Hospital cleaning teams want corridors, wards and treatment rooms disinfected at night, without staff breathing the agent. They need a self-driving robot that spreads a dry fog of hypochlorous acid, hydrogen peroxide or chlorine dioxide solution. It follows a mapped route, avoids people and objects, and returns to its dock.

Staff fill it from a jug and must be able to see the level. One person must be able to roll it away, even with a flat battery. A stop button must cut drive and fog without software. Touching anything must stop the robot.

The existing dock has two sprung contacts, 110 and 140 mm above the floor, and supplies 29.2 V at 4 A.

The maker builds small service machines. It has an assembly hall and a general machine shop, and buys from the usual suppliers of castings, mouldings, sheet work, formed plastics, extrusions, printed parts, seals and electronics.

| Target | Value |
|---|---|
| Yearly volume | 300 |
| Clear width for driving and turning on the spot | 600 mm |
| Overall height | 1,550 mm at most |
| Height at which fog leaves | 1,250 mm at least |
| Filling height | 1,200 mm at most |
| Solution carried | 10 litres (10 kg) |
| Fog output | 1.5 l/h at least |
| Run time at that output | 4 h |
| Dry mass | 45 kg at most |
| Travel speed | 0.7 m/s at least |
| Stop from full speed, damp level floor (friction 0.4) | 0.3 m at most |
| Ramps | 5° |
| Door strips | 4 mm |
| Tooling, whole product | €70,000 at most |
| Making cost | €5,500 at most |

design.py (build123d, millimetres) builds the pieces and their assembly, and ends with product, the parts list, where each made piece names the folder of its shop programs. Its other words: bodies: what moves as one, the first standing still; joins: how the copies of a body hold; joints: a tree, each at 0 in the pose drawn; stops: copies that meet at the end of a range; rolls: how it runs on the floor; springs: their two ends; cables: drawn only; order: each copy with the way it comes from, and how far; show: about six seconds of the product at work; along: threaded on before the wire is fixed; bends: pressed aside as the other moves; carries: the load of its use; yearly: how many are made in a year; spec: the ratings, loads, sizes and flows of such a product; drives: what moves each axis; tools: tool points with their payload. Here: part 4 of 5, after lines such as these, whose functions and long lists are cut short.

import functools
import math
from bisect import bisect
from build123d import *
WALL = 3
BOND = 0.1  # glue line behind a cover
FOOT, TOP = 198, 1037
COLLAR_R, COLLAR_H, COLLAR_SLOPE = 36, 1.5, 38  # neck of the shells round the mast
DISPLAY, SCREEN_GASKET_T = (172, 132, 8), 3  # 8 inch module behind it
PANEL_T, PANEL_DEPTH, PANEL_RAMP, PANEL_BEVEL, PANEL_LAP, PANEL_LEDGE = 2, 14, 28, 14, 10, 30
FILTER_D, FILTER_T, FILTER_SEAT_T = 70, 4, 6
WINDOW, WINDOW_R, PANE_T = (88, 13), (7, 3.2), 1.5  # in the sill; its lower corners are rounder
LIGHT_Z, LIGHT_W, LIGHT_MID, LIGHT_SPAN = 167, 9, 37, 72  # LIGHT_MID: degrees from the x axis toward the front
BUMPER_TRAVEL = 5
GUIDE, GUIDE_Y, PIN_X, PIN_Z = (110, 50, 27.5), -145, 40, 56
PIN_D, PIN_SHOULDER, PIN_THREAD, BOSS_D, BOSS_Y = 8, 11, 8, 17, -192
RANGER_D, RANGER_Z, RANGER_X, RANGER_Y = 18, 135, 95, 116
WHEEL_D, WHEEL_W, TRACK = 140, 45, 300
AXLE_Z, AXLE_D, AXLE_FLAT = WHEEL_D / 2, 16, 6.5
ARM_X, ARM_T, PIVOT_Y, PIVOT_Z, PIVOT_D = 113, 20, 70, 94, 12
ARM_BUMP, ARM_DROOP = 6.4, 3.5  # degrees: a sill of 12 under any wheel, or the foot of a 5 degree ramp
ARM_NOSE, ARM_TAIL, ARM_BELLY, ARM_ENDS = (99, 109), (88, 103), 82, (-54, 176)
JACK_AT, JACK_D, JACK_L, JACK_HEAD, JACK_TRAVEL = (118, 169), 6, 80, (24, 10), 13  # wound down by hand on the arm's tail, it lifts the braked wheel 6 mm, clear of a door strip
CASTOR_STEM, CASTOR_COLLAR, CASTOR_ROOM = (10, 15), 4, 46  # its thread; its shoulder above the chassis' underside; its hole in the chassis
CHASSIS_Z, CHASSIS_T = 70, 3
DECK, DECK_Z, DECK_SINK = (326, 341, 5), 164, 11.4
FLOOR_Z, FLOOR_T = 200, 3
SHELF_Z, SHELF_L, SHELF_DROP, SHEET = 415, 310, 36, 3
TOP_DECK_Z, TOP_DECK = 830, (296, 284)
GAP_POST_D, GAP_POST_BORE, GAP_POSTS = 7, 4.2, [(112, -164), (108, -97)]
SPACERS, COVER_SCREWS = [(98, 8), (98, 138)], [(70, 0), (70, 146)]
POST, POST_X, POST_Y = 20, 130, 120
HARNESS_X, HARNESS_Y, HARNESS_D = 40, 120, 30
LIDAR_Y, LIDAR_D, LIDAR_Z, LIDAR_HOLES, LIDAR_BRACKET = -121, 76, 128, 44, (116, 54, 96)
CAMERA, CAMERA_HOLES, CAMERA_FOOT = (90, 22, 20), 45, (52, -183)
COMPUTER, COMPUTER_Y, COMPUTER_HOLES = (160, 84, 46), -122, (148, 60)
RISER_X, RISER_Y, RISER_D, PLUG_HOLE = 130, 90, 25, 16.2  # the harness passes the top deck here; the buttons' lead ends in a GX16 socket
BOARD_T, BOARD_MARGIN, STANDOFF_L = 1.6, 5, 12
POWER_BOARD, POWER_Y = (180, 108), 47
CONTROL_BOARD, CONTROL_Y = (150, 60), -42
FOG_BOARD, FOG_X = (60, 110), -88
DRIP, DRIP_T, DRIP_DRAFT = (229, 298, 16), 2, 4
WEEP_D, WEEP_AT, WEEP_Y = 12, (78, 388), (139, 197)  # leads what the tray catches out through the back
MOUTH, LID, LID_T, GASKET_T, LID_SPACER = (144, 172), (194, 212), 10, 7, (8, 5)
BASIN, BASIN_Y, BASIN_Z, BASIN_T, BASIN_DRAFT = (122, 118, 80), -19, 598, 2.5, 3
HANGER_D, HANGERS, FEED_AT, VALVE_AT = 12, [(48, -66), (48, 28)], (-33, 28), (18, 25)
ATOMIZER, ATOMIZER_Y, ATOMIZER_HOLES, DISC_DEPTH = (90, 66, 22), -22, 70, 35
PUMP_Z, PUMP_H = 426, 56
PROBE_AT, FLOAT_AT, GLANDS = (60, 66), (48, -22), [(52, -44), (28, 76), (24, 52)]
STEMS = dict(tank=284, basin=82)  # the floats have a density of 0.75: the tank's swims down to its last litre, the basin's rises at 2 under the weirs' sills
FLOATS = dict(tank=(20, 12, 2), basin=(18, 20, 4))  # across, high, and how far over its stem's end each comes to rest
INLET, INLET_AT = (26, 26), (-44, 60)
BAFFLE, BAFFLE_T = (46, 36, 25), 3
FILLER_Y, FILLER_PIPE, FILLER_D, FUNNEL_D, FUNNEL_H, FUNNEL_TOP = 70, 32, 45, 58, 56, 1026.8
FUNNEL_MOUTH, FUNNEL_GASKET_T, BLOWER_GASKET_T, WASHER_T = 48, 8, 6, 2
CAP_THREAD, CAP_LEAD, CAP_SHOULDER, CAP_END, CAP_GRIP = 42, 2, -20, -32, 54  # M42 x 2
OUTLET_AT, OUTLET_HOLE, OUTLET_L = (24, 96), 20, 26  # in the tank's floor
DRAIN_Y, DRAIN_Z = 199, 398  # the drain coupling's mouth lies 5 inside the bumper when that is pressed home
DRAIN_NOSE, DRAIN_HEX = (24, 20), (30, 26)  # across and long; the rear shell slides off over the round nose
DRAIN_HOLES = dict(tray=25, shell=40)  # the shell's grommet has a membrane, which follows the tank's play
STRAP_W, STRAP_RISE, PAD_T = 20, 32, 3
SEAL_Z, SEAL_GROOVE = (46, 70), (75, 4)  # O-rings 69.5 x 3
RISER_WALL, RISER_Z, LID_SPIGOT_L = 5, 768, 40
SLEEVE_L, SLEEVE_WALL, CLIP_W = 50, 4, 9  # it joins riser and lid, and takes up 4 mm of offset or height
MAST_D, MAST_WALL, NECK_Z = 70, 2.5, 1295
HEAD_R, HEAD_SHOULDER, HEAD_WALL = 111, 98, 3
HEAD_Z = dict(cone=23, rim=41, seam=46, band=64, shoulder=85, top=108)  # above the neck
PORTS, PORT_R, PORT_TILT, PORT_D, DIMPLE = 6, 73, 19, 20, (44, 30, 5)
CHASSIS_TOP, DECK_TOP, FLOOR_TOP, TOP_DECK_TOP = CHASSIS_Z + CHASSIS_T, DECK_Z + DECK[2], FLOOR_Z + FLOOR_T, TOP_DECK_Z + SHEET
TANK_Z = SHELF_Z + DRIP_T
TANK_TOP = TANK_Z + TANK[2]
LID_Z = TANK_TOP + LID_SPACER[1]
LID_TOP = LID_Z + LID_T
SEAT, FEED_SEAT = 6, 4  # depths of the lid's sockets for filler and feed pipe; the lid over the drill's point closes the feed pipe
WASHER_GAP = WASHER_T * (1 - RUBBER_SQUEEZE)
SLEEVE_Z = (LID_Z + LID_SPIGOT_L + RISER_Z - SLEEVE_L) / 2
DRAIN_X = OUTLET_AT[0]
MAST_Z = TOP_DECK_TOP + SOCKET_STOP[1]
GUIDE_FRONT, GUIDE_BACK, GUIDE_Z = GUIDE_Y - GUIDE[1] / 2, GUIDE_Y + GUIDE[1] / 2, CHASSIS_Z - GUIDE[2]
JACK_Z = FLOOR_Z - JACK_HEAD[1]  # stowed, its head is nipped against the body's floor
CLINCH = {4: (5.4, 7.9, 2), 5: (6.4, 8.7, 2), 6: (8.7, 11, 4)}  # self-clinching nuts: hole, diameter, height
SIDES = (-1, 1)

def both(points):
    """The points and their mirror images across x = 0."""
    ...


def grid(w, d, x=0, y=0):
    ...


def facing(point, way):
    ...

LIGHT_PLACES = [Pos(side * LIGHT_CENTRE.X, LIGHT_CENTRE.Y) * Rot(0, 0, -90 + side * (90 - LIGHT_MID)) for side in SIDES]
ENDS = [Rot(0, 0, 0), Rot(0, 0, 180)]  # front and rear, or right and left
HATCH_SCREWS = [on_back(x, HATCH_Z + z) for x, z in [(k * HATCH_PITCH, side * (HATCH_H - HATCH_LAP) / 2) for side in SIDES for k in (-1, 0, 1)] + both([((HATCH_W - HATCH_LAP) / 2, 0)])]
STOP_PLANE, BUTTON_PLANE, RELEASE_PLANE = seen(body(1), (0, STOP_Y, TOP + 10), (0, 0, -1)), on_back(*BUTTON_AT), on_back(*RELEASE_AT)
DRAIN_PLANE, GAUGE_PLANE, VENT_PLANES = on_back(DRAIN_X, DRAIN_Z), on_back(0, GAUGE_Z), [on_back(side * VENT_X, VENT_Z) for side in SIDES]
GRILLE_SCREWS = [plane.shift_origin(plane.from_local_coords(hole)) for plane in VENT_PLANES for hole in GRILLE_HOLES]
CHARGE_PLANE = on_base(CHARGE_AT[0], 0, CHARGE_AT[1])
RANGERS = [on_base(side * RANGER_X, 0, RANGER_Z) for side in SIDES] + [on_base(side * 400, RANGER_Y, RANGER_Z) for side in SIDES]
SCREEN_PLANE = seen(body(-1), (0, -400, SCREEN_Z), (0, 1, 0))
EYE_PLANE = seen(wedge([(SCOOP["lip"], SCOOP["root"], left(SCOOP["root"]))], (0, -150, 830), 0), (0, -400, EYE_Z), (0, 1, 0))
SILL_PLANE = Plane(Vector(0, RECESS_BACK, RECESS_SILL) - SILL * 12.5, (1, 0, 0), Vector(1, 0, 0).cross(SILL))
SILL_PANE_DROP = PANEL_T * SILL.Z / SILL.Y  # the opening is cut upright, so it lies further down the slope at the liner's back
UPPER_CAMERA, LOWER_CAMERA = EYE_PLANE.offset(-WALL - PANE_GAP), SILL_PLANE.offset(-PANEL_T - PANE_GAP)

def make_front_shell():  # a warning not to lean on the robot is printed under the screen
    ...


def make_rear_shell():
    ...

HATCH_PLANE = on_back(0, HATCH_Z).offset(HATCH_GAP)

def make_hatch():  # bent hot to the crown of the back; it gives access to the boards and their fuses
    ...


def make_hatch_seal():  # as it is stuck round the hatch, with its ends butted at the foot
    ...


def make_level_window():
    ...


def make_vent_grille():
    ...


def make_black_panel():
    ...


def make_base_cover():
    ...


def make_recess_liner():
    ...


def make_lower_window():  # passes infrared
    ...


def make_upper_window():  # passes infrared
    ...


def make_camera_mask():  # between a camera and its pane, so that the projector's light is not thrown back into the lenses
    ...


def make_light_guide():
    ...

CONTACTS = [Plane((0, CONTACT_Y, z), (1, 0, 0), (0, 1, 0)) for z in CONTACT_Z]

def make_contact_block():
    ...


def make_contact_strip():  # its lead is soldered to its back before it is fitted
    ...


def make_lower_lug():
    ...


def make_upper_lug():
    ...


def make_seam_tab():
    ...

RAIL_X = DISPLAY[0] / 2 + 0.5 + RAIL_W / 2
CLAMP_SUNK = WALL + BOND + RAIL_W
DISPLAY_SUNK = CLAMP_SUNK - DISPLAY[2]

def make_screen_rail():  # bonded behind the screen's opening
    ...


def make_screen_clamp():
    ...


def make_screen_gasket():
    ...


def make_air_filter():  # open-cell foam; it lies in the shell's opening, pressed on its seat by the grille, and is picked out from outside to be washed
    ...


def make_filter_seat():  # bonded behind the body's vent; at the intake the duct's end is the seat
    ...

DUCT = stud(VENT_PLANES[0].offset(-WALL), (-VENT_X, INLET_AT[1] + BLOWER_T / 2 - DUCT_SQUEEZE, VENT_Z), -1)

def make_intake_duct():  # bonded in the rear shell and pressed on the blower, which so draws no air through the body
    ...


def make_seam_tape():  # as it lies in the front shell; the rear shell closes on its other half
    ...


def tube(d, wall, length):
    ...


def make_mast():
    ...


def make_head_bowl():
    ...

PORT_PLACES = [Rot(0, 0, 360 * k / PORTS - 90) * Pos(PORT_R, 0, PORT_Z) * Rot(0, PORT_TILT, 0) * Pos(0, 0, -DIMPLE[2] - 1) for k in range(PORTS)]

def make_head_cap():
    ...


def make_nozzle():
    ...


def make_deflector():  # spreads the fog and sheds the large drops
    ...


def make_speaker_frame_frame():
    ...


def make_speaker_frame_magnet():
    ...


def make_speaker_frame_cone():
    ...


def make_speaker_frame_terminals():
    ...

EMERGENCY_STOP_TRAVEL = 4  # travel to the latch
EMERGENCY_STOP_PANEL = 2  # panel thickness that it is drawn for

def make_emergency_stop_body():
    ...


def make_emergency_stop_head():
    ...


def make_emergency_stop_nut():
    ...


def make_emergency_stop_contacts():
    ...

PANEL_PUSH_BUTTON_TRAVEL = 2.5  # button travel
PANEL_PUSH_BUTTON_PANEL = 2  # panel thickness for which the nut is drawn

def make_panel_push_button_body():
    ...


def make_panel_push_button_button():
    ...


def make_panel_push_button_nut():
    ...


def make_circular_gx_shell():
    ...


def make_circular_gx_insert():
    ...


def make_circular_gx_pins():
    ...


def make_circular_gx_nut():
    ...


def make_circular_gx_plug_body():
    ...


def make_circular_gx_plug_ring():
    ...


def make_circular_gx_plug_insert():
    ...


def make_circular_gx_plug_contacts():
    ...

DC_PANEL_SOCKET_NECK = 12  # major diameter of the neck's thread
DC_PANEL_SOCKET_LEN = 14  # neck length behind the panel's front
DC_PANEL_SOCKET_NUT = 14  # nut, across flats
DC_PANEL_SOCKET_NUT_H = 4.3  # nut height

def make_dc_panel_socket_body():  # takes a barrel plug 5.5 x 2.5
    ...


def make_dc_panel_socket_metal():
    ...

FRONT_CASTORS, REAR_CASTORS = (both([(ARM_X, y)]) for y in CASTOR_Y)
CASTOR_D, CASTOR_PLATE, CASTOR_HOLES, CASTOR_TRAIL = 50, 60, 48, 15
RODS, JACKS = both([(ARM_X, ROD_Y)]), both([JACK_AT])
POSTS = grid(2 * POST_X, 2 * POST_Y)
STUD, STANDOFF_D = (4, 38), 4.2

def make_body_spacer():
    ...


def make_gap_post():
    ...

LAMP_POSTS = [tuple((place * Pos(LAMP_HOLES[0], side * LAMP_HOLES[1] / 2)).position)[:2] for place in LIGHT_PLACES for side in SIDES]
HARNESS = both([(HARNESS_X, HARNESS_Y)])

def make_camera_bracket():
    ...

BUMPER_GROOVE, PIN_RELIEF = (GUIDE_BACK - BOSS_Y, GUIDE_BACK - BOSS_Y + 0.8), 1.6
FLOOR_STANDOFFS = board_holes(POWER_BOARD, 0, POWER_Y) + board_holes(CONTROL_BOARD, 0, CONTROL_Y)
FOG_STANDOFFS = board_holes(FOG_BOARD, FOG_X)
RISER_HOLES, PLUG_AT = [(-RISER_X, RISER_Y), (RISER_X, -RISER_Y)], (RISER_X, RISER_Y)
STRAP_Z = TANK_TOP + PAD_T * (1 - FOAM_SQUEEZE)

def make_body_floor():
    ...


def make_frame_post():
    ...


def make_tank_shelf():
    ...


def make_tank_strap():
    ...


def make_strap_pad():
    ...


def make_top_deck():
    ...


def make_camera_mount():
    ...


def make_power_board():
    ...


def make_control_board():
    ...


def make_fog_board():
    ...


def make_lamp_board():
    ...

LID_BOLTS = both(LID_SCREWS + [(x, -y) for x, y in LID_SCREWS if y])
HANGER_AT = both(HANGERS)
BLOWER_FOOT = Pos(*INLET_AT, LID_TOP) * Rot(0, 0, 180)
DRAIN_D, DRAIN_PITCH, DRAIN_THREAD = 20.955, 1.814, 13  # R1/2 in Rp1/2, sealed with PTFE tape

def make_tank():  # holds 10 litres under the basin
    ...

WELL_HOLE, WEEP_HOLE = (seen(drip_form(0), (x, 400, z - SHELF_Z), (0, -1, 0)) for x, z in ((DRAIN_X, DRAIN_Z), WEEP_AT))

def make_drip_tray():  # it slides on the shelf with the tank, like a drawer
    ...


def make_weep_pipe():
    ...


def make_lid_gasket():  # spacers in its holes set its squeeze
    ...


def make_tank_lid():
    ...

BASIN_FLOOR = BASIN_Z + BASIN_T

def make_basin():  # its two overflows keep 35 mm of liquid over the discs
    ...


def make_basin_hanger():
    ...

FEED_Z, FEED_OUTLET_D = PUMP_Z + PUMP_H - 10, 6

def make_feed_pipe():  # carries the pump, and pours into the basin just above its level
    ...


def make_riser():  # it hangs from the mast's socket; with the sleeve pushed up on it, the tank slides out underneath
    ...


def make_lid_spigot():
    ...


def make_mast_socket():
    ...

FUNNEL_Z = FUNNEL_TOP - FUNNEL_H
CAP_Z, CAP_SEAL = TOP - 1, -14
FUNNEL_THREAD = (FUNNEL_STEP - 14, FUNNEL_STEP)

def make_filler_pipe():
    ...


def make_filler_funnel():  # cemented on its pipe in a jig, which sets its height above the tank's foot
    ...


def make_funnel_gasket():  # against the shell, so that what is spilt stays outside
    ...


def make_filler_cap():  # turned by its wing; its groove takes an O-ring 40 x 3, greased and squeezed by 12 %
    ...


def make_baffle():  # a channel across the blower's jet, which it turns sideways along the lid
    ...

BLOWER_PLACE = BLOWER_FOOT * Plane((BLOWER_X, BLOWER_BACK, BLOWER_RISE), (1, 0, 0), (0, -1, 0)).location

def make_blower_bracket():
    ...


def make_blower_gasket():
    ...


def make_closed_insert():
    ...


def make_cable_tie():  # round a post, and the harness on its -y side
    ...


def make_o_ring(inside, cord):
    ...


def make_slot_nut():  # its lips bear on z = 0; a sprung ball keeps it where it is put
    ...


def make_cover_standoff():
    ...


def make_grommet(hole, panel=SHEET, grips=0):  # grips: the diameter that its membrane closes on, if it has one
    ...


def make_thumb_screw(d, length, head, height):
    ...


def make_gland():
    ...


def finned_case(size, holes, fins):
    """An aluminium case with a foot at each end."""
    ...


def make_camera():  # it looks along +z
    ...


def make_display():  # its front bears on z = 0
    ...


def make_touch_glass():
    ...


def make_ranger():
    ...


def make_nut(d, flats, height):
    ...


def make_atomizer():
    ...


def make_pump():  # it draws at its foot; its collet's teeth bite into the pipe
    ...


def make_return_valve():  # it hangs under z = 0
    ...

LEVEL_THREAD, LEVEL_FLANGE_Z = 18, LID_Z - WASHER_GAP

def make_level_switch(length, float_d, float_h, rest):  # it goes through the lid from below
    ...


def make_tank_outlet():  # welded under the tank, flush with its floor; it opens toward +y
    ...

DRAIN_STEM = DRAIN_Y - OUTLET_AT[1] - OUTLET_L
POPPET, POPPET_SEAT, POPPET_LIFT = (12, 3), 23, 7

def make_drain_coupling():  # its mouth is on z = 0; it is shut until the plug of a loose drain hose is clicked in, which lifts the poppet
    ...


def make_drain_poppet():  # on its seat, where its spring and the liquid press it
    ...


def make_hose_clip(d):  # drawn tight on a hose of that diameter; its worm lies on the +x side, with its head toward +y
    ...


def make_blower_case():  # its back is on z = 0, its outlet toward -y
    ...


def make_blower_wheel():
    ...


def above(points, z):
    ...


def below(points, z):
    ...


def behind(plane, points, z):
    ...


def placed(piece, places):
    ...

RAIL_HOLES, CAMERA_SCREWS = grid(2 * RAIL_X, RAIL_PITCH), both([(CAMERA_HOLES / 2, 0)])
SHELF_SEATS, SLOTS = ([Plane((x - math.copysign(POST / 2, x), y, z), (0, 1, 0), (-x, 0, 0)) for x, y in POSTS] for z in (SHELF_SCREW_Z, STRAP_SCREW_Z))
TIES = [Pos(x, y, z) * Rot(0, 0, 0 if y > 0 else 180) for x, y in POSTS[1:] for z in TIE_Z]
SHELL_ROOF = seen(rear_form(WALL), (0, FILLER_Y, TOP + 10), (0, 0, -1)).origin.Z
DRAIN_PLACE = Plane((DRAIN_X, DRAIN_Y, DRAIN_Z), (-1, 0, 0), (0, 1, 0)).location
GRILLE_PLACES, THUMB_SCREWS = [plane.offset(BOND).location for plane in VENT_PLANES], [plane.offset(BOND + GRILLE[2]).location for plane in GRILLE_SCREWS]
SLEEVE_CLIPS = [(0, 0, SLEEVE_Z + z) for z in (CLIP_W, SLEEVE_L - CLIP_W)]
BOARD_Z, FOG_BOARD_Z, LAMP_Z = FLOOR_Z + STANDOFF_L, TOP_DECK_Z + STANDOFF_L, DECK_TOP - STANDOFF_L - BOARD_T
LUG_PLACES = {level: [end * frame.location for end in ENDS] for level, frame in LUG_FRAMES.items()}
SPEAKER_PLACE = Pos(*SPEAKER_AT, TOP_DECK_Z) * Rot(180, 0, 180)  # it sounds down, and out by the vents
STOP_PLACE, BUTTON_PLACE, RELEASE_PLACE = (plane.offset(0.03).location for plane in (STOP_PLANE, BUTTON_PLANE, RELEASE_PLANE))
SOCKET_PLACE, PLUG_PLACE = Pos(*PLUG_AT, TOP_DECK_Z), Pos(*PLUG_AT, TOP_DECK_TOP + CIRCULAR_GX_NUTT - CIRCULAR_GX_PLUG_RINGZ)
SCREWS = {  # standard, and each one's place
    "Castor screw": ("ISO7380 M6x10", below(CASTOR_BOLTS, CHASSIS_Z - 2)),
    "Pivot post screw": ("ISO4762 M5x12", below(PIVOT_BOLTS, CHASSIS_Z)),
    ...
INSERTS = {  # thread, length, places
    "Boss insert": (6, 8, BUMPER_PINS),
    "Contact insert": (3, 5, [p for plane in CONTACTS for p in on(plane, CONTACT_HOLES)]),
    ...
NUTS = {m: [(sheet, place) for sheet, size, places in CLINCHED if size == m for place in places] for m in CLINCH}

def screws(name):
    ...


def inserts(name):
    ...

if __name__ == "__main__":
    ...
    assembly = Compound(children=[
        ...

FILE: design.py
        *placed(tube(STANDOFF_D, 0.6, STANDOFF_L), below(LAMP_POSTS, DECK_TOP) + above(FLOOR_STANDOFFS, FLOOR_Z) + above(FOG_STANDOFFS, TOP_DECK_Z)),  # Board standoff
        *placed(make_lamp_board(), [Pos(0, 0, LAMP_Z) * place for place in LIGHT_PLACES]),  # Lamp board
        *placed(make_cover_standoff(), above(both(COVER_SCREWS), DECK_TOP)),  # Cover standoff
        Location() * make_base_cover(),  # Base cover-1
        *placed(make_light_guide(), [Pos(0, 0, LIGHT_Z) * place for place in LIGHT_PLACES]),  # Light guide
        Location() * make_contact_block(),  # Contact block-1
        *placed(make_contact_strip(), [plane.location for plane in CONTACTS]),  # Contact strip
        *placed(make_ranger(), [plane.offset(0.05).location for plane in RANGERS]),  # Ranger
        *placed(make_nut(RANGER_D, 22, 4), [plane.offset(-WALL - 4.1).location for plane in RANGERS]),  # Ranger nut
        CHARGE_PLANE.offset(0.03).location * make_dc_panel_socket_body(),  # Charging socket-1
        CHARGE_PLANE.offset(0.03).location * make_dc_panel_socket_metal(),  # Charging socket contacts-1
        CHARGE_PLANE.offset(-WALL - DC_PANEL_SOCKET_NUT_H - 0.05).location * make_nut(DC_PANEL_SOCKET_NECK, DC_PANEL_SOCKET_NUT, DC_PANEL_SOCKET_NUT_H),  # Charging socket nut-1
        *placed(make_thumb_screw(JACK_D, JACK_L, *JACK_HEAD), above(JACKS, JACK_Z)),  # Jack screw
        Location() * make_recess_liner(),  # Recess liner-1
        SILL_PLANE.location * Pos(0, -SILL_PANE_DROP, -PANEL_T - BOND - PANE_T) * make_lower_window(),  # Lower window-1
        *placed(make_camera(), [LOWER_CAMERA.location, UPPER_CAMERA.location]),  # Depth camera
        *placed(make_camera_mask(), [LOWER_CAMERA.location, UPPER_CAMERA.location]),  # Camera mask
        Location() * make_camera_bracket(),  # Camera bracket-1
        *placed(make_gap_post(), above(both(GAP_POSTS), DECK_TOP)),  # Gap post
        *placed(make_body_spacer(), above(both(SPACERS), DECK_TOP)),  # Body spacer
        Pos(0, 0, FLOOR_Z) * make_body_floor(),  # Body floor-1
        *placed(make_grommet(HARNESS_D), above(HARNESS, FLOOR_TOP)),  # Floor grommet
        *placed(make_frame_post(), above(POSTS, FLOOR_TOP)),  # Frame post
        *placed(make_cable_tie(), TIES),  # Cable tie
        Pos(0, POWER_Y, BOARD_Z) * make_power_board(),  # Power board-1
        Pos(0, CONTROL_Y, BOARD_Z) * make_control_board(),  # Control board-1
        Pos(0, COMPUTER_Y, FLOOR_TOP) * Rot(0, 0, 180) * finned_case(COMPUTER, COMPUTER_HOLES, 12),  # Computer-1
        *placed(make_slot_nut(), [plane.offset(-1.8).location for plane in SLOTS]),  # Slot nut
        Location() * make_tank_shelf(),  # Tank shelf-1
        Pos(0, 0, SHELF_Z) * make_drip_tray(),  # Drip tray-1
        Pos(0, 0, SHELF_Z) * WELL_HOLE.location * make_grommet(DRAIN_HOLES["tray"], DRIP_T),  # Tray grommet-1
        facing((WEEP_AT[0], WEEP_Y[0], WEEP_AT[1]), (0, 1, 0)) * make_weep_pipe(),  # Weep pipe-1
        Pos(0, 0, TANK_Z) * make_tank(),  # Tank-1
        Pos(*OUTLET_AT, TANK_Z) * make_tank_outlet(),  # Tank outlet-1
        DRAIN_PLACE * make_drain_coupling(),  # Drain coupling-1
        DRAIN_PLACE * make_drain_poppet(),  # Drain poppet-1
        *placed(make_closed_insert(), above(LID_BOLTS, TANK_TOP)),  # Tank insert
        *placed(tube(LID_SPACER[0], 1.85, LID_SPACER[1]), above(LID_BOLTS, TANK_TOP)),  # Lid spacer
        Pos(0, 0, (TANK_TOP + LID_Z - GASKET_T) / 2) * make_lid_gasket(),  # Lid gasket-1
        Pos(0, 0, LID_Z) * make_tank_lid(),  # Tank lid-1
        *placed(make_basin_hanger(), above(HANGER_AT, BASIN_FLOOR)),  # Basin hanger
        Pos(0, BASIN_Y, BASIN_Z) * make_basin(),  # Basin-1
        Pos(0, ATOMIZER_Y, BASIN_FLOOR) * make_atomizer(),  # Atomizer-1
        Pos(*FEED_AT, FEED_Z) * make_feed_pipe(),  # Feed pipe-1
        Pos(*FEED_AT, PUMP_Z) * make_pump(),  # Pump-1
        Pos(*VALVE_AT, BASIN_Z) * Rot(0, 0, 90) * make_return_valve(),  # Return valve-1
        Pos(*VALVE_AT, BASIN_FLOOR) * make_nut(10, 13, 3),  # Valve nut-1
        Pos(*PROBE_AT, LEVEL_FLANGE_Z) * make_level_switch(STEMS["tank"], *FLOATS["tank"]),  # Tank level sender-1
        Pos(*FLOAT_AT, LEVEL_FLANGE_Z) * make_level_switch(STEMS["basin"], *FLOATS["basin"]),  # Basin level switch-1
        *placed(tube(16, 3, WASHER_T), above([PROBE_AT, FLOAT_AT], LID_Z - (WASHER_GAP + WASHER_T) / 2)),  # Level seal
        *placed(make_nut(10, 14, 5), above([PROBE_AT, FLOAT_AT], LID_TOP)),  # Level nut
        *placed(make_gland(), above(GLANDS, LID_TOP)),  # Gland
        Pos(*INLET_AT, LID_Z - BAFFLE[2]) * make_baffle(),  # Baffle-1
        BLOWER_FOOT * make_blower_bracket(),  # Blower bracket-1
        BLOWER_FOOT * make_blower_gasket(),  # Blower gasket-1
        BLOWER_PLACE * make_blower_case(),  # Blower-1
        BLOWER_PLACE * make_blower_wheel(),  # Blower wheel-1
        Pos(0, 0, RISER_Z) * make_riser(),  # Riser-1
        facing((0, 0, LID_Z + LID_SPIGOT_L), (0, 0, -1)) * make_lid_spigot(),  # Lid spigot-1
        Pos(0, 0, SLEEVE_Z) * tube(MAST_D + 2 * SLEEVE_WALL, SLEEVE_WALL + 0.1, SLEEVE_L),  # Riser sleeve-1
        *placed(make_hose_clip(MAST_D + 2 * SLEEVE_WALL), [Pos(point) for point in SLEEVE_CLIPS]),  # Sleeve clip
        Pos(0, FILLER_Y, LID_TOP - SEAT) * make_filler_pipe(),  # Filler pipe-1
        *placed(make_tank_strap(), [end * Pos(0, POST_Y, STRAP_Z) for end in ENDS[::-1]]),  # Tank strap
        *placed(make_strap_pad(), [Pos(0, side * POST_Y, STRAP_Z - PAD_T) for side in SIDES]),  # Strap pad
        Pos(0, 0, TOP_DECK_Z) * make_top_deck(),  # Top deck-1
        *placed(make_grommet(RISER_D), above(RISER_HOLES, TOP_DECK_TOP)),  # Deck grommet
        SOCKET_PLACE * make_circular_gx_shell(),  # Button socket-1
        SOCKET_PLACE * make_circular_gx_insert(),  # Button socket insert-1
        SOCKET_PLACE * make_circular_gx_pins(),  # Button socket pins-1
        SOCKET_PLACE * Pos(0, 0, SHEET - 2) * make_circular_gx_nut(),  # Button socket nut-1
        PLUG_PLACE * make_circular_gx_plug_body(),  # Button plug-1
        PLUG_PLACE * make_circular_gx_plug_ring(),  # Button plug ring-1
        PLUG_PLACE * make_circular_gx_plug_insert(),  # Button plug insert-1
        PLUG_PLACE * make_circular_gx_plug_contacts(),  # Button plug contacts-1
        Pos(0, 0, TOP_DECK_TOP) * make_mast_socket(),  # Mast socket-1
        *placed(make_o_ring(MAST_D - 0.5, 3), [Pos(0, 0, TOP_DECK_TOP + z) for z in SEAL_Z]),  # Mast seal
        Pos(FOG_X, 0, FOG_BOARD_Z) * make_fog_board(),  # Fog board-1
        SPEAKER_PLACE * make_speaker_frame_frame(),  # Speaker frame-1
        SPEAKER_PLACE * make_speaker_frame_magnet(),  # Speaker magnet-1
        SPEAKER_PLACE * make_speaker_frame_cone(),  # Speaker cone-1
        SPEAKER_PLACE * make_speaker_frame_terminals(),  # Speaker terminals-1
        Location() * make_camera_mount(),  # Camera mount-1
        Pos(0, FILLER_Y, FUNNEL_Z) * make_filler_funnel(),  # Filler funnel-1
        Pos(0, FILLER_Y, (FUNNEL_TOP + SHELL_ROOF - FUNNEL_GASKET_T) / 2) * make_funnel_gasket(),  # Funnel gasket-1
        Pos(0, FILLER_Y, CAP_Z) * make_filler_cap(),  # Filler cap-1
        Pos(0, FILLER_Y, CAP_Z + CAP_SEAL) * make_o_ring(40, 3),  # Cap seal-1
        Location() * make_front_shell(),  # Front shell-1
        Location() * make_black_panel(),  # Black panel-1
        EYE_PLANE.location * Pos(0, -4.5, -WALL - BOND - PANE_T) * make_upper_window(),  # Upper window-1
        *placed(make_screen_rail(), behind(SCREEN_PLANE, both([(RAIL_X, 0)]), -WALL - BOND)),  # Screen rail
        SCREEN_PLANE.offset(-WALL - SCREEN_GASKET_T).location * make_screen_gasket(),  # Screen gasket-1
        SCREEN_PLANE.offset(-DISPLAY_SUNK).location * make_display(),  # Display-1
        SCREEN_PLANE.offset(-DISPLAY_SUNK).location * Pos(0, 0.7, 0) * make_touch_glass(),  # Touch glass-1
        SCREEN_PLANE.offset(-CLAMP_SUNK - 2).location * make_screen_clamp(),  # Screen clamp-1
        *placed(make_lower_lug(), LUG_PLACES["lower"]),  # Lower lug
        *placed(make_upper_lug(), LUG_PLACES["upper"]),  # Upper lug
        *placed(make_seam_tab(), LUG_PLACES["middle"] + LUG_PLACES["crown"]),  # Seam tab
        *placed(make_seam_tape(), ENDS),  # Seam tape
        Location() * make_rear_shell(),  # Rear shell-1
        *placed(make_air_filter(), [plane.offset(-(WALL + FILTER_T) / 2).location for plane in VENT_PLANES]),  # Air filter
        DUCT[0].location * make_intake_duct(),  # Intake duct-1
        VENT_PLANES[1].offset(-WALL - FILTER_SEAT_T).location * make_filter_seat(),  # Filter seat-1
        *placed(make_vent_grille(), GRILLE_PLACES),  # Vent grille
        *placed(make_thumb_screw(3, 6, 12, 2.5), THUMB_SCREWS),  # Grille screw
        GAUGE_PLANE.offset(-WALL - BOND - PANE_T).location * make_level_window(),  # Level window-1
        DRAIN_PLANE.location * make_grommet(DRAIN_HOLES["shell"], WALL, DRAIN_NOSE[0]),  # Drain grommet-1
        STOP_PLACE * make_emergency_stop_body(),  # Stop button-1
        STOP_PLACE * make_emergency_stop_head(),  # Stop button head-1
        STOP_PLACE * make_emergency_stop_contacts(),  # Stop button contacts-1
        STOP_PLANE.offset(EMERGENCY_STOP_PANEL - WALL - 0.03).location * make_emergency_stop_nut(),  # Stop button nut-1
        BUTTON_PLACE * make_panel_push_button_body(),  # Power button-1
        BUTTON_PLACE * make_panel_push_button_button(),  # Power button plunger-1
        BUTTON_PLANE.offset(PANEL_PUSH_BUTTON_PANEL - WALL - 0.03).location * make_panel_push_button_nut(),  # Power button nut-1
        RELEASE_PLACE * make_panel_push_button_body(),  # Release button-1
        RELEASE_PLACE * make_panel_push_button_button(),  # Release button plunger-1
        RELEASE_PLANE.offset(PANEL_PUSH_BUTTON_PANEL - WALL - 0.03).location * make_panel_push_button_nut(),  # Release button nut-1
        HATCH_PLANE.location * make_hatch(),  # Hatch-1
        HATCH_PLANE.location * make_hatch_seal(),  # Hatch seal-1
        Pos(0, 0, MAST_Z) * make_mast(),  # Mast-1
        Pos(0, 0, TOP + COLLAR_H + 1.1) * make_o_ring(MAST_D - 1, 3),  # Collar seal-1
        Pos(0, 0, NECK_Z) * make_head_bowl(),  # Head bowl-1
        Pos(0, 0, NECK_Z) * make_head_cap(),  # Head cap-1
        *placed(make_nozzle(), [Pos(0, 0, NECK_Z) * place for place in PORT_PLACES]),  # Nozzle
        Pos(0, 0, NECK_Z + HEAD_Z["top"] - HEAD_WALL - 2) * make_deflector(),  # Deflector-1
        *screws("Castor screw"),  # Castor screw
        *screws("Pivot post screw"),  # Pivot post screw
        *screws("Axle screw"),  # Axle screw
        *screws("Stop bolt"),  # Stop bolt
        *screws("Tray screw"),  # Tray screw
        *screws("Driver screw"),  # Driver screw
        *screws("Pillar screw"),  # Pillar screw
        *screws("Deck screw"),  # Deck screw
        *screws("Lidar screw"),  # Lidar screw
        *screws("Bracket screw"),  # Bracket screw
        *screws("Lamp screw"),  # Lamp screw
        *screws("Cover screw"),  # Cover screw
        *screws("Liner screw"),  # Liner screw
        *screws("Contact screw"),  # Contact screw
        *screws("Lower camera screw"),  # Lower camera screw
        *screws("Camera bracket screw"),  # Camera bracket screw
        *screws("Post foot screw"),  # Post foot screw
        *screws("Floor bolt"),  # Floor bolt
        *screws("Gap post screw"),  # Gap post screw
        *screws("Board screw"),  # Board screw
        *screws("Computer screw"),  # Computer screw
        *screws("Shelf screw"),  # Shelf screw
        *screws("Atomizer screw"),  # Atomizer screw
        *screws("Basin screw"),  # Basin screw
        *screws("Blower bracket screw"),  # Blower bracket screw
        *screws("Blower screw"),  # Blower screw
        *screws("Lid screw"),  # Lid screw
        *screws("Tank strap screw"),  # Tank strap screw
        *screws("Post head screw"),  # Post head screw
        *screws("Socket screw"),  # Socket screw
        *screws("Fog board screw"),  # Fog board screw
        *screws("Speaker screw"),  # Speaker screw
        *screws("Upper camera screw"),  # Upper camera screw
        *screws("Mount screw"),  # Mount screw
        *screws("Screen screw"),  # Screen screw
        *screws("Lug screw"),  # Lug screw
        *screws("Upper lug screw"),  # Upper lug screw
        *screws("Seam screw"),  # Seam screw
        *screws("Hatch screw"),  # Hatch screw
        *inserts("Boss insert"),  # Boss insert
        *inserts("Contact insert"),  # Contact insert
        *inserts("Rail insert"),  # Rail insert
        *inserts("Lug insert"),  # Lug insert
        *inserts("Upper lug insert"),  # Upper lug insert
        *inserts("Hatch insert"),  # Hatch insert
        *inserts("Grille insert"),  # Grille insert
    ])


# ---------------------------------------------------------------- the product
def copies(name, count, first=1):
    return [f"{name}-{k}" for k in range(first, first + count)]


def made(material, finish, *names, **more):
    return {name: {"folder": name.lower().replace(" ", "_"), "material": material, "finish": finish, **more} for name in names}


def bought(what, material, finish, grams, *threads, **more):
    return {"bought": what, "material": material, "finish": finish, "grams": grams, **({"threads": list(threads)} if threads else {}), **more}


def thread(male, d, pitch, z0, z1, x=0, y=0):
    return {"male": male, "d": d, "pitch": pitch, "from": [x, y, z0], "to": [x, y, z1]}


def screw_entry(standard):
    kind, length = standard.split()[0], int(standard.split("x")[1])
    if kind == "ISO7380-2":
        return bought(f"flanged socket button screw M5 x {length}, ISO 7380-2", "stainless steel 316", "stainless steel", round(1.3 + 0.13 * length, 1), thread(True, 5, 0.8, -length, 0))
    return {"bought": standard, "material": "stainless steel 316", "finish": "stainless steel"}


HUB_MOTOR = "servo hub motor 5.5 inch, 24 V 100 W, 3 N m rated, 8 N m peak, 4096-line encoder, spring-applied brake 3 N m 6 W"
CASTOR, STEM_CASTOR = (f"swivel castor, {fixing}, 50 x 20 rubber, offset {CASTOR_TRAIL}, 40 kg" for fixing in ("top plate 60 x 60", "threaded stem M10 x 15"))
STOP = "emergency stop button 16 mm, 30 mm head, twist release, 2 NC, IP65"
BUTTON, RELEASE = (f"panel push button 19 mm, {action}, flush, 5 A" for action in ("latching", "momentary"))
SOCKET = "GX aviation connector, 16 mm panel socket, 8 pins, 125 V, 5 A"
PLUG = "GX aviation plug GX16-8, 8 contacts, 7 mm cable, 200 V, 5 A"
SPEAKER = "full-range loudspeaker 52 x 52 x 32, 4 ohm, 5 W"
RANGER = "ultrasonic ranger 5 V, sealed, M18 x 1 with nut"
BLOWER = "centrifugal blower 75 x 30 with brushless motor and tacho lead, 24 V 7 W, 25 m3/h, coated"
SCREEN = "touch display module 8 inch with driver board and amplifier, 12 V 6 W"
DRAIN = "self-sealing quick coupling socket R1/2 with long stem and sprung poppet valve, bore 10, PP with FKM seals"
CHARGER = "DC panel socket 5.5 x 2.5, M12 x 1 with nut, 30 V 5 A"
VALVE = "submersible solenoid valve 24 V 3 W, open at rest, M10 x 1, PP"
WHITE, BLACK = "#f2f2f0 plastic", "#2e2e30 plastic"

PIECES = {
    **made("ABS", WHITE, "Front shell", "Rear shell", "Hatch", "Vent grille", "Base cover", "Bumper"),
    **made("ABS", BLACK, "Black panel", "Recess liner", "Contact block"),
    **made("ABS", "#e8e4d4 plastic", "Lower lug", "Upper lug", "Seam tab", "Screen rail", "Bumper boss"),
    **made("acrylic", "#30e8f0 plastic", "Light guide"),
    **made("acrylic", "#08080a plastic", "Lower window", "Upper window"),
    **made("acrylic", "clear", "Level window"),
    **made("PVC", WHITE, "Mast", "Head bowl", "Head cap", "Nozzle", "Deflector"),
    **made("PVC", WHITE, "Filler cap", threads=[thread(True, CAP_THREAD, CAP_LEAD, CAP_END, CAP_SHOULDER - 4)]),
    **made("PVC", "grey plastic", "Filler funnel", threads=[thread(False, CAP_THREAD, CAP_LEAD, *FUNNEL_THREAD)]),
    **made("PVC", "grey plastic", "Tank lid", "Basin", "Basin hanger", "Feed pipe", "Baffle", "Riser", "Lid spigot", "Filler pipe", "Mast socket", "Drip tray", "Weep pipe"),
    **made("HDPE", "#e4e6dc plastic", "Tank"),
    **made("acetal (POM)", "black plastic", "Bumper guide"),
    **made("structural steel S355", "dark grey paint", "Chassis plate"),
    **made("mild steel S235", "dark grey paint", "Body floor"),
    **made("steel DC01", "zinc steel", "Battery tray", "Lidar bracket", "Camera bracket", "Camera mount", "Screen clamp", "Blower bracket"),
    **made("structural steel S355", "zinc steel", "Axle cap"),
    **made("aluminium 5052-H32", "aluminium", "Base deck", "Tank shelf", "Tank strap", "Top deck"),
    **made("aluminium 6061-T6", "aluminium", "Swing arm", "Pivot post", "Base pillar", "Body spacer"),
    **made("aluminium 6063-T6", "aluminium", "Frame post"),
    **made("stainless steel 303", "stainless steel", "Pivot pin", "Gap post"),
    **made("stainless steel 303", "stainless steel", "Bumper pin", threads=[thread(True, 6, 1, -PIN_THREAD, -PIN_RELIEF)]),
    **made("spring steel", "blackened steel", "Bumper spring"),
    **made("copper", "nickel", "Contact strip"),
    **made("rubber EPDM", "black rubber", "Bump stop", "Droop stop"),
    **made("foam", "#c8503c foam", "Lid gasket", "Blower gasket", "Funnel gasket", "Intake duct", "Filter seat"),  # closed-cell silicone sponge
    **made("foam", "dark grey foam", "Battery pad", "Strap pad", "Screen gasket", "Air filter", "Camera mask"),
    **made("FR4", "green", "Power board", "Control board", "Fog board", "Lamp board"),
    "Motor stator": bought(HUB_MOTOR, "steel", "copper", 1150),
    "Motor encoder": bought(HUB_MOTOR, "FR4", "green plastic", 20),
    "Motor brake": bought(HUB_MOTOR, "steel", "zinc steel", 380),
    "Motor brake plate": bought(HUB_MOTOR, "steel", "blackened steel", 100),
    "Motor bearing inner ring": bought(HUB_MOTOR, "stainless steel", "stainless steel", 13),
    "Motor bearing outer ring": bought(HUB_MOTOR, "stainless steel", "stainless steel", 26),
    "Motor rotor": bought(HUB_MOTOR, "aluminium", "dark grey paint", 620),
    "Motor magnet ring": bought(HUB_MOTOR, "neodymium", "nickel", 165),
    "Motor cover": bought(HUB_MOTOR, "aluminium", "dark grey paint", 130),
    "Tyre": bought(HUB_MOTOR, "rubber", "black rubber", 190),
    "Castor plate": bought(CASTOR, "zinc steel", "zinc steel", 86),
    "Castor fork": bought(CASTOR, "zinc steel", "zinc steel", 93),
    "Castor wheel": bought(CASTOR, "rubber", "grey", 33),
    "Rear castor stem": bought(STEM_CASTOR, "zinc steel", "zinc steel", 48, thread(True, CASTOR_STEM[0], 1.5, CASTOR_COLLAR, CASTOR_COLLAR + CASTOR_STEM[1])),

    "Rear castor fork": bought(STEM_CASTOR, "zinc steel", "zinc steel", 93),
    "Rear castor wheel": bought(STEM_CASTOR, "rubber", "grey", 33),
    "Pivot bush": bought("flanged plain bush 12 x 14 x 9, flange 20, plastic", "filled pa6 with solid lubricant", "dark grey plastic", 0.76),
    "Stop washer": bought("large or penny washer ISO7093 M6, 18 x 1.6, zinc steel", "zinc steel", "zinc steel", 2.8),
    "Jack screw": bought("knurled thumb screw M6 x 80, head 24 x 10", "stainless steel 303", "blackened steel", 51, thread(True, JACK_D, 1, -JACK_L, 0)),
    "Grille screw": bought("knurled thumb screw M3 x 6, low, head 12 x 2.5", "stainless steel 303", "stainless steel", 2.4, thread(True, 3, 0.5, -6, 0)),
    "Charging socket": bought(CHARGER, "PBT", "black plastic", 2, thread(True, DC_PANEL_SOCKET_NECK, 1, -DC_PANEL_SOCKET_LEN, 0)),
    "Charging socket contacts": bought(CHARGER, "brass, nickel plated", "nickel", 0.55),
    "Charging socket nut": bought(CHARGER, "brass, nickel plated", "nickel", 2.07, thread(False, DC_PANEL_SOCKET_NECK, 1, 0, DC_PANEL_SOCKET_NUT_H)),
    "Sensing edge": bought("switching edge 10 x 5, self-adhesive, two leads, 8.2 kohm end resistor, closes at 1 mm and 10 N", "rubber EPDM", "black rubber", 28),
    "Battery": bought("LiFePO4 battery pack 25.6 V 30 Ah with protection board, thermistor, charge counter on CAN and XT60 socket", "ABS", "#28488c plastic", 6500),
    "Motor driver": bought("two-channel hub servo driver 24 V, 2 x 15 A, CAN", "aluminium", "black paint", 380),
    "Computer": bought("fanless navigation computer 12 V 15 W, Wi-Fi, Ethernet, USB, serial", "aluminium", "dark grey paint", 750),
    "Lidar": bought("2D lidar 12 V 3 W, 20 m, Ethernet", "PC", "#101012 plastic", 210, *[thread(False, 3, 0.5, 0, 8, x, y) for x, y in grid(LIDAR_HOLES, LIDAR_HOLES)]),
    "Depth camera": bought("depth camera 5 V 2 W, USB", "aluminium", "black paint", 70, *[thread(False, 3, 0.5, -CAMERA[2], 6 - CAMERA[2], x) for x, y in CAMERA_SCREWS]),
    "Ranger": bought(RANGER, "PBT", WHITE, 9, thread(True, RANGER_D, 1, -14, 0)),
    "Ranger nut": bought(RANGER, "PBT", "black plastic", 1, thread(False, RANGER_D, 1, 0, 4)),
    "Display": bought(SCREEN, "steel", "zinc steel", 300),
    "Touch glass": bought(SCREEN, "glass", "#1c4c9c plastic", 110),
    "Speaker frame": bought(SPEAKER, "zinc steel", "zinc steel", 67),
    "Speaker magnet": bought(SPEAKER, "hard ferrite", "black ferrite", 37),
    "Speaker cone": bought(SPEAKER, "paper", "black paper", 1.4, flexible=True),
    "Speaker terminals": bought(SPEAKER, "tinned brass on fibre board", "tin", 0.4),
    "Stop button": bought(STOP, "pa6", "black plastic", 5, thread(True, 16, 1, -9.5, -0.5)),
    "Stop button head": bought(STOP, "pa6", "red plastic", 6),
    "Stop button contacts": bought(STOP, "pa6", "grey plastic", 5),
    "Stop button nut": bought(STOP, "pa6", "grey plastic", 1.5, thread(False, 16, 1, -5.9, -2)),
    **{name: entry for button, what in (("Power button", BUTTON), ("Release button", RELEASE)) for name, entry in (
        (button, bought(what, "stainless steel 304", "stainless steel", 21.6, thread(True, 19, 1, 0, -16))),
        (f"{button} plunger", bought(what, "stainless steel 304", "stainless steel", 3.6)),
        (f"{button} nut", bought(what, "nickel brass", "nickel", 4.2, thread(False, 19, 1, -2, -5))))},
    "Button socket": bought(SOCKET, "zinc alloy, nickel plated", "nickel", 9.6, thread(True, 16, 1, 0, 11.5)),
    "Button socket insert": bought(SOCKET, "phenolic", "black plastic", 1.2),
    "Button socket pins": bought(SOCKET, "brass, silver plated", "brass", 0.91),
    "Button socket nut": bought(SOCKET, "brass, nickel plated", "nickel", 1.4, thread(False, 16, 1, 2, 4)),
    "Button plug": bought(PLUG, "zinc alloy, nickel plated", "nickel", 15.2),
    "Button plug ring": bought(PLUG, "zinc alloy, nickel plated", "nickel", 5.8, thread(False, 16, 1, 3.5, 12.1)),
    "Button plug insert": bought(PLUG, "phenolic", "black plastic", 1.5),
    "Button plug contacts": bought(PLUG, "brass, silver plated", "brass", 1.18),
    "Atomizer": bought("submersible ultrasonic atomizer, six 20 mm discs at 1.7 MHz, 24 V 120 W, 1.8 l/h", "stainless steel 316", "stainless steel", 620,
                       *[thread(False, 4, 0.7, 0, 10, side * ATOMIZER_HOLES / 2) for side in SIDES]),
    "Pump": bought("submersible magnetic-drive pump 24 V 4 W, 2 l/min, push-in collet for pipe 12", "PP", "black plastic", 85),
    "Return valve": bought(VALVE, "PP", "white plastic", 70, thread(True, 10, 1, 0, 7)),
    "Valve nut": bought(VALVE, "PP", "white plastic", 0.5, thread(False, 10, 1, 0, 3)),
    "Tank level sender": bought(f"float level sender 0 to 10 kohm, stem {STEMS['tank']}, low float of density 0.75, M10 x 1, PVDF", "PVDF", "white plastic", 32, thread(True, 10, 1, 0, LEVEL_THREAD)),
    "Basin level switch": bought(f"float level switch, stem {STEMS['basin']}, float of density 0.75, M10 x 1, PVDF", "PVDF", "white plastic", 14, thread(True, 10, 1, 0, LEVEL_THREAD)),
    "Level nut": bought("back nut M10 x 1, 14 across flats, PVDF", "PVDF", "white plastic", 0.8, thread(False, 10, 1, 0, 5)),
    "Level seal": bought("sealing washer 10 x 16 x 2, FKM", "rubber FKM", "black rubber", 0.5),
    "Tank outlet": bought("weld-on tank elbow Rp1/2, HDPE", "HDPE", "#e4e6dc plastic", 20,
                          {"male": False, "d": DRAIN_D, "pitch": DRAIN_PITCH, "from": [0, OUTLET_L, DRAIN_Z - TANK_Z], "to": [0, OUTLET_L - DRAIN_THREAD - 2, DRAIN_Z - TANK_Z]}),
    "Riser sleeve": bought(f"straight silicone coupling hose, bore {MAST_D}, {SLEEVE_L} long", "silicone", "#2850a0 rubber", 55),
    "Sleeve clip": bought("worm-drive hose clip 60-80 x 9, DIN 3017, stainless", "stainless steel 316", "stainless steel", 21),
    "Seam tape": bought("self-adhesive sealing tape 16 x 2, EPDM", "rubber EPDM", "black rubber", 4),
    "Hatch seal": bought("self-adhesive sealing tape 12 x 2, closed-cell EPDM sponge", "foam", "black foam", 2),
    "Tank insert": bought("closed-end knurled insert M4 x 9 for plastics, stainless", "stainless steel 316", "stainless steel", 0.7, thread(False, 4, 0.7, -7, 0)),
    "Lid spacer": bought("round spacer M4 x 5, bore 4.3, outside 8, nylon", "pa6", "natural white nylon", 0.2),
    "Cable tie": bought("cable tie 4.8 x 160, nylon", "pa6", "black plastic", 1, flexible=True),
    "Blower": bought(BLOWER, "PBT", "black plastic", 70),
    "Blower wheel": bought(BLOWER, "PBT", "dark grey plastic", 25),
    "Drain coupling": bought(DRAIN, "PP", "white plastic", 22, thread(True, DRAIN_D, DRAIN_PITCH, -DRAIN_STEM - DRAIN_THREAD, -DRAIN_STEM)),
    "Drain poppet": bought(DRAIN, "PP", "blue plastic", 0.5),
    "Slot nut": bought("slot nut M5 for slot 6 with sprung ball, zinc steel", "zinc steel", "zinc steel", 3, thread(False, 5, 0.8, -3.6, 1)),
    "Cover standoff": bought("hexagon standoff M4 x 25, male-female, 7 across flats, brass", "brass", "brass", 8, thread(True, 4, 0.7, -5, 0), thread(False, 4, 0.7, 16, 25)),
    **{f"{name} grommet": bought(f"open rubber grommet, hole {hole}, panel {panel}", "rubber EPDM", "black rubber", grams, flexible=True)
       for name, hole, panel, grams in (("Base", HARNESS_D, DECK[2], 3), ("Floor", HARNESS_D, FLOOR_T, 2.4), ("Deck", RISER_D, SHEET, 2), ("Tray", DRAIN_HOLES["tray"], DRIP_T, 1.8))},
    "Drain grommet": bought(f"rubber membrane grommet, hole {DRAIN_HOLES['shell']}, panel {WALL}, for pipe {DRAIN_NOSE[0]}", "rubber EPDM", "black rubber", 3.7, flexible=True),
    "Gland": {"bought": "GLAND M12"},
    "Mast seal": {"bought": "ORING 69.5x3", "material": "rubber FKM"},
    "Collar seal": {"bought": "ORING 69x3", "material": "silicone", "finish": "white rubber"},
    "Cap seal": {"bought": "ORING 40x3", "material": "rubber FKM"},
    **{f"Clinch nut M{m}": {"bought": f"CLINCH M{m}"} for m in CLINCH},
    "Guide stud": {"bought": "STUD M{}x{}".format(*STUD)},
    "Guide nut": {"bought": "ISO10511 M4"},
    "Board standoff": {"bought": f"STANDOFF M3x{STANDOFF_L}"},
    "Lock nut": {"bought": "ISO4035 M6"},
    "Pivot clip": {"bought": "DIN6799 9"},
    "Bumper clip": {"bought": "DIN6799 6"},
    **{name: screw_entry(standard) for name, (standard, places) in SCREWS.items()},
    **{name: {"bought": f"INSERT M{d}x{length}"} for name, (d, length, places) in INSERTS.items()},
}

BODIES, JOINTS, STOPS, SPRINGS, DRIVES = {"frame": []}, [], [], [], []
JACK_TILT = math.degrees((ARM_TAIL[1] - JACK_Z + JACK_L + JACK_TRAVEL) / (JACK_AT[1] - 0.4 * JACK_D - PIVOT_Y))  # of an arm whose jack screw is wound down
CASTORS = [("Castor", 1, "frame"), ("Castor", 2, "frame"), ("Rear castor", 1, "right arm"), ("Rear castor", 2, "left arm")]


def hinge(name, on_body, at, axis, **more):
    JOINTS.append({"name": name, "type": "hinge", "on": on_body, "moves": name, "at": list(at), "axis": list(axis), **more})


for k, (side, word) in enumerate(zip(SIDES, ("right", "left")), 1):  # as the robot itself would call them
    arm, wheel, jack, x = f"{word} arm", f"{word} wheel", f"{word} jack", side * ARM_X
    BODIES[arm] = [f"{name}-{k}" for name in ("Swing arm", "Axle cap", "Motor stator", "Motor encoder", "Motor brake", "Motor brake plate", "Rear castor stem")]
    BODIES[arm] += [c for name in ("Pivot bush", "Axle screw", "Motor bearing inner ring") for c in copies(name, 2, 2 * k - 1)]
    BODIES[wheel] = [f"{name}-{k}" for name in ("Motor rotor", "Motor magnet ring", "Motor cover", "Tyre")] + copies("Motor bearing outer ring", 2, 2 * k - 1)
    hinge(arm, "frame", (x, PIVOT_Y, PIVOT_Z), (1, 0, 0), range=[-ARM_BUMP, ARM_DROOP])  # the floor sets it: wheel and castor follow sills and dips
    hinge(wheel, arm, (side * TRACK / 2, 0, AXLE_Z), (1, 0, 0))
    STOPS += [{"joint": arm, "at": at, "between": [f"Swing arm-{k}", f"{stop}-{k}"]} for at, stop in ((ARM_DROOP, "Droop stop"), (-ARM_BUMP, "Bump stop"))]
    BODIES[jack] = [f"Jack screw-{k}"]
    JOINTS.append({"name": jack, "type": "screw", "on": "frame", "moves": jack, "at": [*JACKS[k - 1], JACK_Z], "axis": [0, 0, -1], "pitch": 1, "range": [0, 360 * JACK_TRAVEL], "after": {arm: -JACK_TILT}})
    DRIVES.append({"joint": wheel, "by": [f"Motor stator-{k}", f"Motor rotor-{k}"], "rated": 3, "peak": 8, "speed": 655, "brake": True})  # 0.8 m/s
for k, ((name, copy, carrier), (x, y)) in enumerate(zip(CASTORS, FRONT_CASTORS + REAR_CASTORS), 1):
    BODIES[f"castor swivel {k}"], BODIES[f"castor wheel {k}"] = [f"{name} fork-{copy}"], [f"{name} wheel-{copy}"]
    hinge(f"castor swivel {k}", carrier, (x, y, CHASSIS_Z), (0, 0, 1))
    hinge(f"castor wheel {k}", f"castor swivel {k}", (x, y + CASTOR_TRAIL, CASTOR_D / 2), (1, 0, 0))
for k, (way, word) in enumerate(((1, "front"), (-1, "rear")), 1):  # hit ahead it slides, hit at a corner it bends: either way it meets its edge after 2 mm
    bumper = f"{word} bumper"
    BODIES[bumper] = [f"Bumper-{k}"] + [c for name in ("Bumper boss", "Boss insert", "Bumper pin", "Bumper clip") for c in copies(name, 2, 2 * k - 1)]
    JOINTS.append({"name": bumper, "type": "slide", "on": "frame", "moves": bumper, "at": [0, way * GUIDE_Y, PIN_Z], "axis": [0, way, 0], "range": [0, BUMPER_TRAVEL]})
    STOPS += [{"joint": bumper, "at": at, "between": [f"{name}-{2 * k}", f"Bumper guide-{k}"]} for at, name in ((0, "Bumper clip"), (BUMPER_TRAVEL, "Bumper pin"))]
    SPRINGS += [{"copy": f"Bumper spring-{2 * k - 1 + j}", "from": [bumper, [way * side * PIN_X, way * BOSS_Y, PIN_Z]], "to": ["frame", [way * side * PIN_X, way * GUIDE_FRONT, PIN_Z]]} for j, side in enumerate(SIDES)]
BODIES.update({"blower": ["Blower wheel-1"], "stop button": ["Stop button head-1"], "power button": ["Power button plunger-1"], "release button": ["Release button plunger-1"],
               "drain valve": ["Drain poppet-1"], "filler cap": ["Filler cap-1", "Cap seal-1"]})
hinge("blower", "frame", BLOWER_PLACE.position, (0, 1, 0))
JOINTS += [{"name": "stop button", "type": "slide", "on": "frame", "moves": "stop button", "at": list(STOP_PLANE.origin), "axis": list(-STOP_PLANE.z_dir), "range": [0, EMERGENCY_STOP_TRAVEL],
            "holds_by": ["Stop button head-1", "Stop button-1"]},
           *[{"name": name.lower(), "type": "slide", "on": "frame", "moves": name.lower(), "at": list(plane.origin), "axis": list(-plane.z_dir), "range": [0, PANEL_PUSH_BUTTON_TRAVEL],
              "holds_by": [f"{name} plunger-1", f"{name}-1"]} for name, plane in (("Power button", BUTTON_PLANE), ("Release button", RELEASE_PLANE))],
           {"name": "drain valve", "type": "slide", "on": "frame", "moves": "drain valve", "at": [DRAIN_X, DRAIN_Y - POPPET_SEAT, DRAIN_Z], "axis": [0, -1, 0], "range": [0, POPPET_LIFT],
            "holds_by": ["Drain poppet-1", "Drain coupling-1"]},
           {"name": "filler cap", "type": "screw", "on": "frame", "moves": "filler cap", "at": [0, FILLER_Y, CAP_Z], "axis": [0, 0, 1], "pitch": CAP_LEAD, "range": [0, 1800], "comes_out": True}]
DRIVES.append({"joint": "blower", "by": ["Blower-1", "Blower wheel-1"], "rated": 0.012, "peak": 0.025, "speed": 18000, "brake": False})


def joined(how, host, *guests):
    return [[guest, host, how] for guest in guests]


LUGS = copies("Lower lug", 2) + copies("Upper lug", 2) + copies("Seam tab", 4)
UPPER_INSERTS = {"Upper lug-1": [2], "Upper lug-2": [1]}
JOINS = [
    *[[f"Clinch nut M{m}-{k}", f"{sheet}-1", "press"] for m, nuts in NUTS.items() for k, (sheet, place) in enumerate(nuts, 1)],
    *joined("press", "Chassis plate-1", *copies("Guide stud", 8)),
    *joined("press", "Base deck-1", *copies("Board standoff", 4)),
    *joined("press", "Body floor-1", *copies("Board standoff", 12, 5)),
    *joined("press", "Top deck-1", *copies("Board standoff", 4, 17)),
    *[j for k in (1, 2) for j in joined("press", f"Swing arm-{k}", *copies("Pivot bush", 2, 2 * k - 1))],
    *[[f"Pivot pin-{k}", f"Pivot post-{k}", "press"] for k in (1, 2)],
    *[[f"Boss insert-{k}", f"Bumper boss-{k}", "press"] for k in range(1, 5)],
    *[j for k in (1, 2) for j in joined("glue", f"Bumper-{k}", *copies("Bumper boss", 2, 2 * k - 1))],
    *[[f"Strap pad-{k}", f"Tank strap-{k}", "glue"] for k in (1, 2)],
    *joined("glue", "Base deck-1", "Battery pad-1"),
    *joined("glue", "Chassis plate-1", *copies("Droop stop", 2)),
    *joined("glue", "Display-1", "Screen gasket-1", "Touch glass-1"),  # the glass comes bonded; the foam is self-adhesive on both sides
    *joined("glue", "Button socket-1", "Button socket insert-1"),  # it comes bonded in its shell
    *joined("glue", "Base cover-1", *copies("Light guide", 2), *copies("Sensing edge", 2), "Contact block-1", "Recess liner-1"),
    *[[f"Bump stop-{k}", f"Stop bolt-{k}", "press"] for k in (1, 2)],
    *joined("press", "Contact block-1", *copies("Contact insert", 4)),
    *joined("glue", "Recess liner-1", "Lower window-1"),
    *joined("press", "Tank-1", *copies("Tank insert", len(LID_BOLTS))),
    *joined("glue", "Tank lid-1", *copies("Basin hanger", 4), "Feed pipe-1", "Baffle-1", "Filler pipe-1", "Lid spigot-1"),  # solvent cement, wherever PVC is bonded to PVC
    *joined("press", "Feed pipe-1", "Pump-1"),  # pushed into the pump's toothed collet, which lets go when its ring is pressed
    *joined("glue", "Mast socket-1", "Riser-1"),
    *joined("rests", "Tank shelf-1", "Drip tray-1"),  # under the tank, which the straps hold down
    *joined("glue", "Drip tray-1", "Weep pipe-1"),
    *joined("weld", "Tank-1", "Tank outlet-1"),
    *joined("clamp", "Riser sleeve-1", *copies("Sleeve clip", 2), "Lid spigot-1"),
    *joined("press", "Mast-1", "Collar seal-1"),  # stretched over it
    *[[f"Camera mask-{k}", f"Depth camera-{k}", "glue"] for k in (1, 2)],
    *[[f"Cable tie-{k}", f"Frame post-{(k + 3) // 2}", "tie"] for k in range(1, len(TIES) + 1)],
    *joined("glue", "Filler funnel-1", "Filler pipe-1", "Funnel gasket-1"),
    *joined("glue", "Tank lid-1", "Blower gasket-1"),
    *joined("glue", "Front shell-1", "Black panel-1", "Upper window-1", "Screen gasket-1", *copies("Screen rail", 2), *copies("Seam tape", 2), *LUGS),
    *[[f"Rail insert-{k}", f"Screen rail-{2 - k % 2}", "press"] for k in range(1, 5)],
    *[[f"Lug insert-{k}", lug, "press"] for k, lug in enumerate(LUGS, 1)],
    *[[f"Upper lug insert-{k}", lug, "press"] for lug, (k,) in UPPER_INSERTS.items()],
    *joined("glue", "Rear shell-1", "Intake duct-1", "Filter seat-1", "Level window-1"),
    *joined("glue", "Hatch-1", "Hatch seal-1"),
    *joined("press", "Rear shell-1", *copies("Hatch insert", len(HATCH_SCREWS)), *copies("Grille insert", len(GRILLE_SCREWS))),
    *joined("rests", "Mast socket-1", "Mast-1"),  # in the grip of two O-rings; it pulls out by hand
    *joined("glue", "Head bowl-1", "Mast-1", "Head cap-1"),
    *joined("glue", "Head cap-1", *copies("Nozzle", PORTS), "Deflector-1"),
]

ABOVE, BELOW, AHEAD, ASTERN = (0, 0, 1), (0, 0, -1), (0, -1, 0), (0, 1, 0)


def put(what, way=None, travel=40):
    return {"put": [what] if isinstance(what, str) else list(what), **({"from": list(way), "travel": travel} if way else {})}


def along(name, places, travel, which=None):
    """Steps that put each copy in along its own axis; those that point the same way go in together."""
    ways = {}
    for k, place in enumerate(places, 1):
        if which is None or k in which:
            ways.setdefault(tuple(round(v, 5) for v in Plane(place).z_dir), []).append(f"{name}-{k}")
    return [put(names, way, travel) for way, names in ways.items()]


def drive(name, which=None):
    return along(name, SCREWS[name][1], float(SCREWS[name][0].split("x")[1]) + 2, which)


def singly(name):
    return [step for k in range(len(SCREWS[name][1])) for step in drive(name, [k + 1])]


def sink(name, which=None):
    return along(name, INSERTS[name][2], INSERTS[name][1] + 2, which)


def clinch(sheet):
    return [step for m, nuts in NUTS.items() for step in along(f"Clinch nut M{m}", [place for host, place in nuts], 6, [k for k, (host, place) in enumerate(nuts, 1) if host == sheet])]


def group(name, *steps):
    return {"group": name, "steps": list(steps)}


def arm_steps(k, side):
    pair = (2 * k - 1, 2 * k)
    motor = [f"{name}-{k}" for name in ("Motor stator", "Motor encoder", "Motor brake", "Motor brake plate", "Motor rotor", "Motor magnet ring", "Motor cover", "Tyre")]
    motor += [f"Motor bearing {ring} ring-{j}" for ring in ("inner", "outer") for j in pair]
    return [group(f"arm {k}", put(f"Swing arm-{k}"), *[put(f"Pivot bush-{j}", (way, 0, 0), 12) for j, way in zip(pair, SIDES)], put(motor, BELOW, 20), put(f"Axle cap-{k}", BELOW, 10), *drive("Axle screw", pair)),
            group(f"rocker {k}", put(f"Pivot post-{k}"), put(f"Pivot pin-{k}", (-side, 0, 0), 50), put(f"@arm {k}", (side, 0, 0), 30), put(f"Pivot clip-{k}", ASTERN, 20)),
            put(f"@rocker {k}", ABOVE, 120), put([f"Rear castor {name}-{k}" for name in ("stem", "fork", "wheel")], BELOW, 24)]


def bumper_steps(k, way):
    pair, inward, outward = (2 * k - 1, 2 * k), (0, way, 0), (0, -way, 0)
    pins = [step for j in pair for step in (
        group(f"bumper pin {j}", put(f"Bumper boss-{j}"), *sink("Boss insert", [j]), put(f"Bumper pin-{j}", inward, 10), put(f"Bumper spring-{j}", inward, 80)), put(f"@bumper pin {j}", outward, 90))]
    return [*pins, put(copies("Bumper clip", 2, pair[0]), BELOW, 20), put(f"Bumper-{k}", outward, 130)]


def button_steps(name, plane):
    return [put([f"{name}-1", f"{name} plunger-1"], plane.z_dir, 45), put(f"{name} nut-1", -plane.z_dir)]


INTO_SCREEN, INTO_SILL, INTO_EYE = -SCREEN_PLANE.z_dir, -SILL_PLANE.z_dir, -EYE_PLANE.z_dir
ORDER = [
    put("Chassis plate-1"), *clinch("Chassis plate"), put(copies("Guide stud", 8), ABOVE),
    *[put([f"Castor {name}-{k}" for name in ("plate", "fork", "wheel")], BELOW, 20) for k in (1, 2)], *drive("Castor screw"),
    put(copies("Droop stop", 2), ABOVE), *arm_steps(1, -1), *arm_steps(2, 1), *drive("Pivot post screw"),
    put(copies("Bump stop", 2), ABOVE), put(copies("Stop washer", 2), ABOVE), *drive("Stop bolt"), put(copies("Lock nut", 2), BELOW, 12),
    put(copies("Bumper guide", 2), BELOW), put(copies("Guide nut", 8), BELOW, 10),
    group("lower camera", put("Camera bracket-1"), put("Depth camera-1", -INTO_SILL, 10), *drive("Lower camera screw"), put("Camera mask-1", -INTO_SILL, 10)), put("@lower camera", ABOVE), *drive("Camera bracket screw"),
    put("Motor driver-1", ABOVE), *drive("Driver screw"), put(copies("Base pillar", 4), ABOVE), *drive("Pillar screw"),
    group("lidar", put("Lidar bracket-1"), put("Lidar-1", ABOVE, 50), *drive("Lidar screw")),
    group("deck", put("Base deck-1"), *clinch("Base deck"), put(copies("Base grommet", 2), ABOVE, 12), put(copies("Board standoff", 4), ABOVE, 14), put(copies("Lamp board", 2), BELOW, 20), *drive("Lamp screw"), put("@lidar", BELOW, 50), *drive("Bracket screw"),
          put("Battery pad-1", BELOW, 20), put(copies("Cover standoff", 4), ABOVE, 8)),
    put("@deck", ABOVE, 60), *drive("Deck screw"),
    group("contacts", put("Contact block-1"), *sink("Contact insert"), put(copies("Contact strip", 2), ASTERN, 10), *drive("Contact screw")),
    group("liner", put("Recess liner-1"), put("Lower window-1", INTO_SILL, 10)),
    group("cover", put("Base cover-1"), put("@liner", BELOW, 160), put(copies("Light guide", 2), ABOVE, 20), put("@contacts", ASTERN, 20), *along("Ranger", [plane.location for plane in RANGERS], 20),
          *along("Ranger nut", [plane.reverse().location for plane in RANGERS], 16), put("Sensing edge-1", AHEAD, 110), put("Sensing edge-2", ASTERN, 110),
          put(["Charging socket-1", "Charging socket contacts-1"], CHARGE_PLANE.z_dir, 22), put("Charging socket nut-1", -CHARGE_PLANE.z_dir, 18)),
    put("@cover", ABOVE, 200), *drive("Cover screw"), *drive("Liner screw"), put(copies("Jack screw", 2), ABOVE, JACK_L),
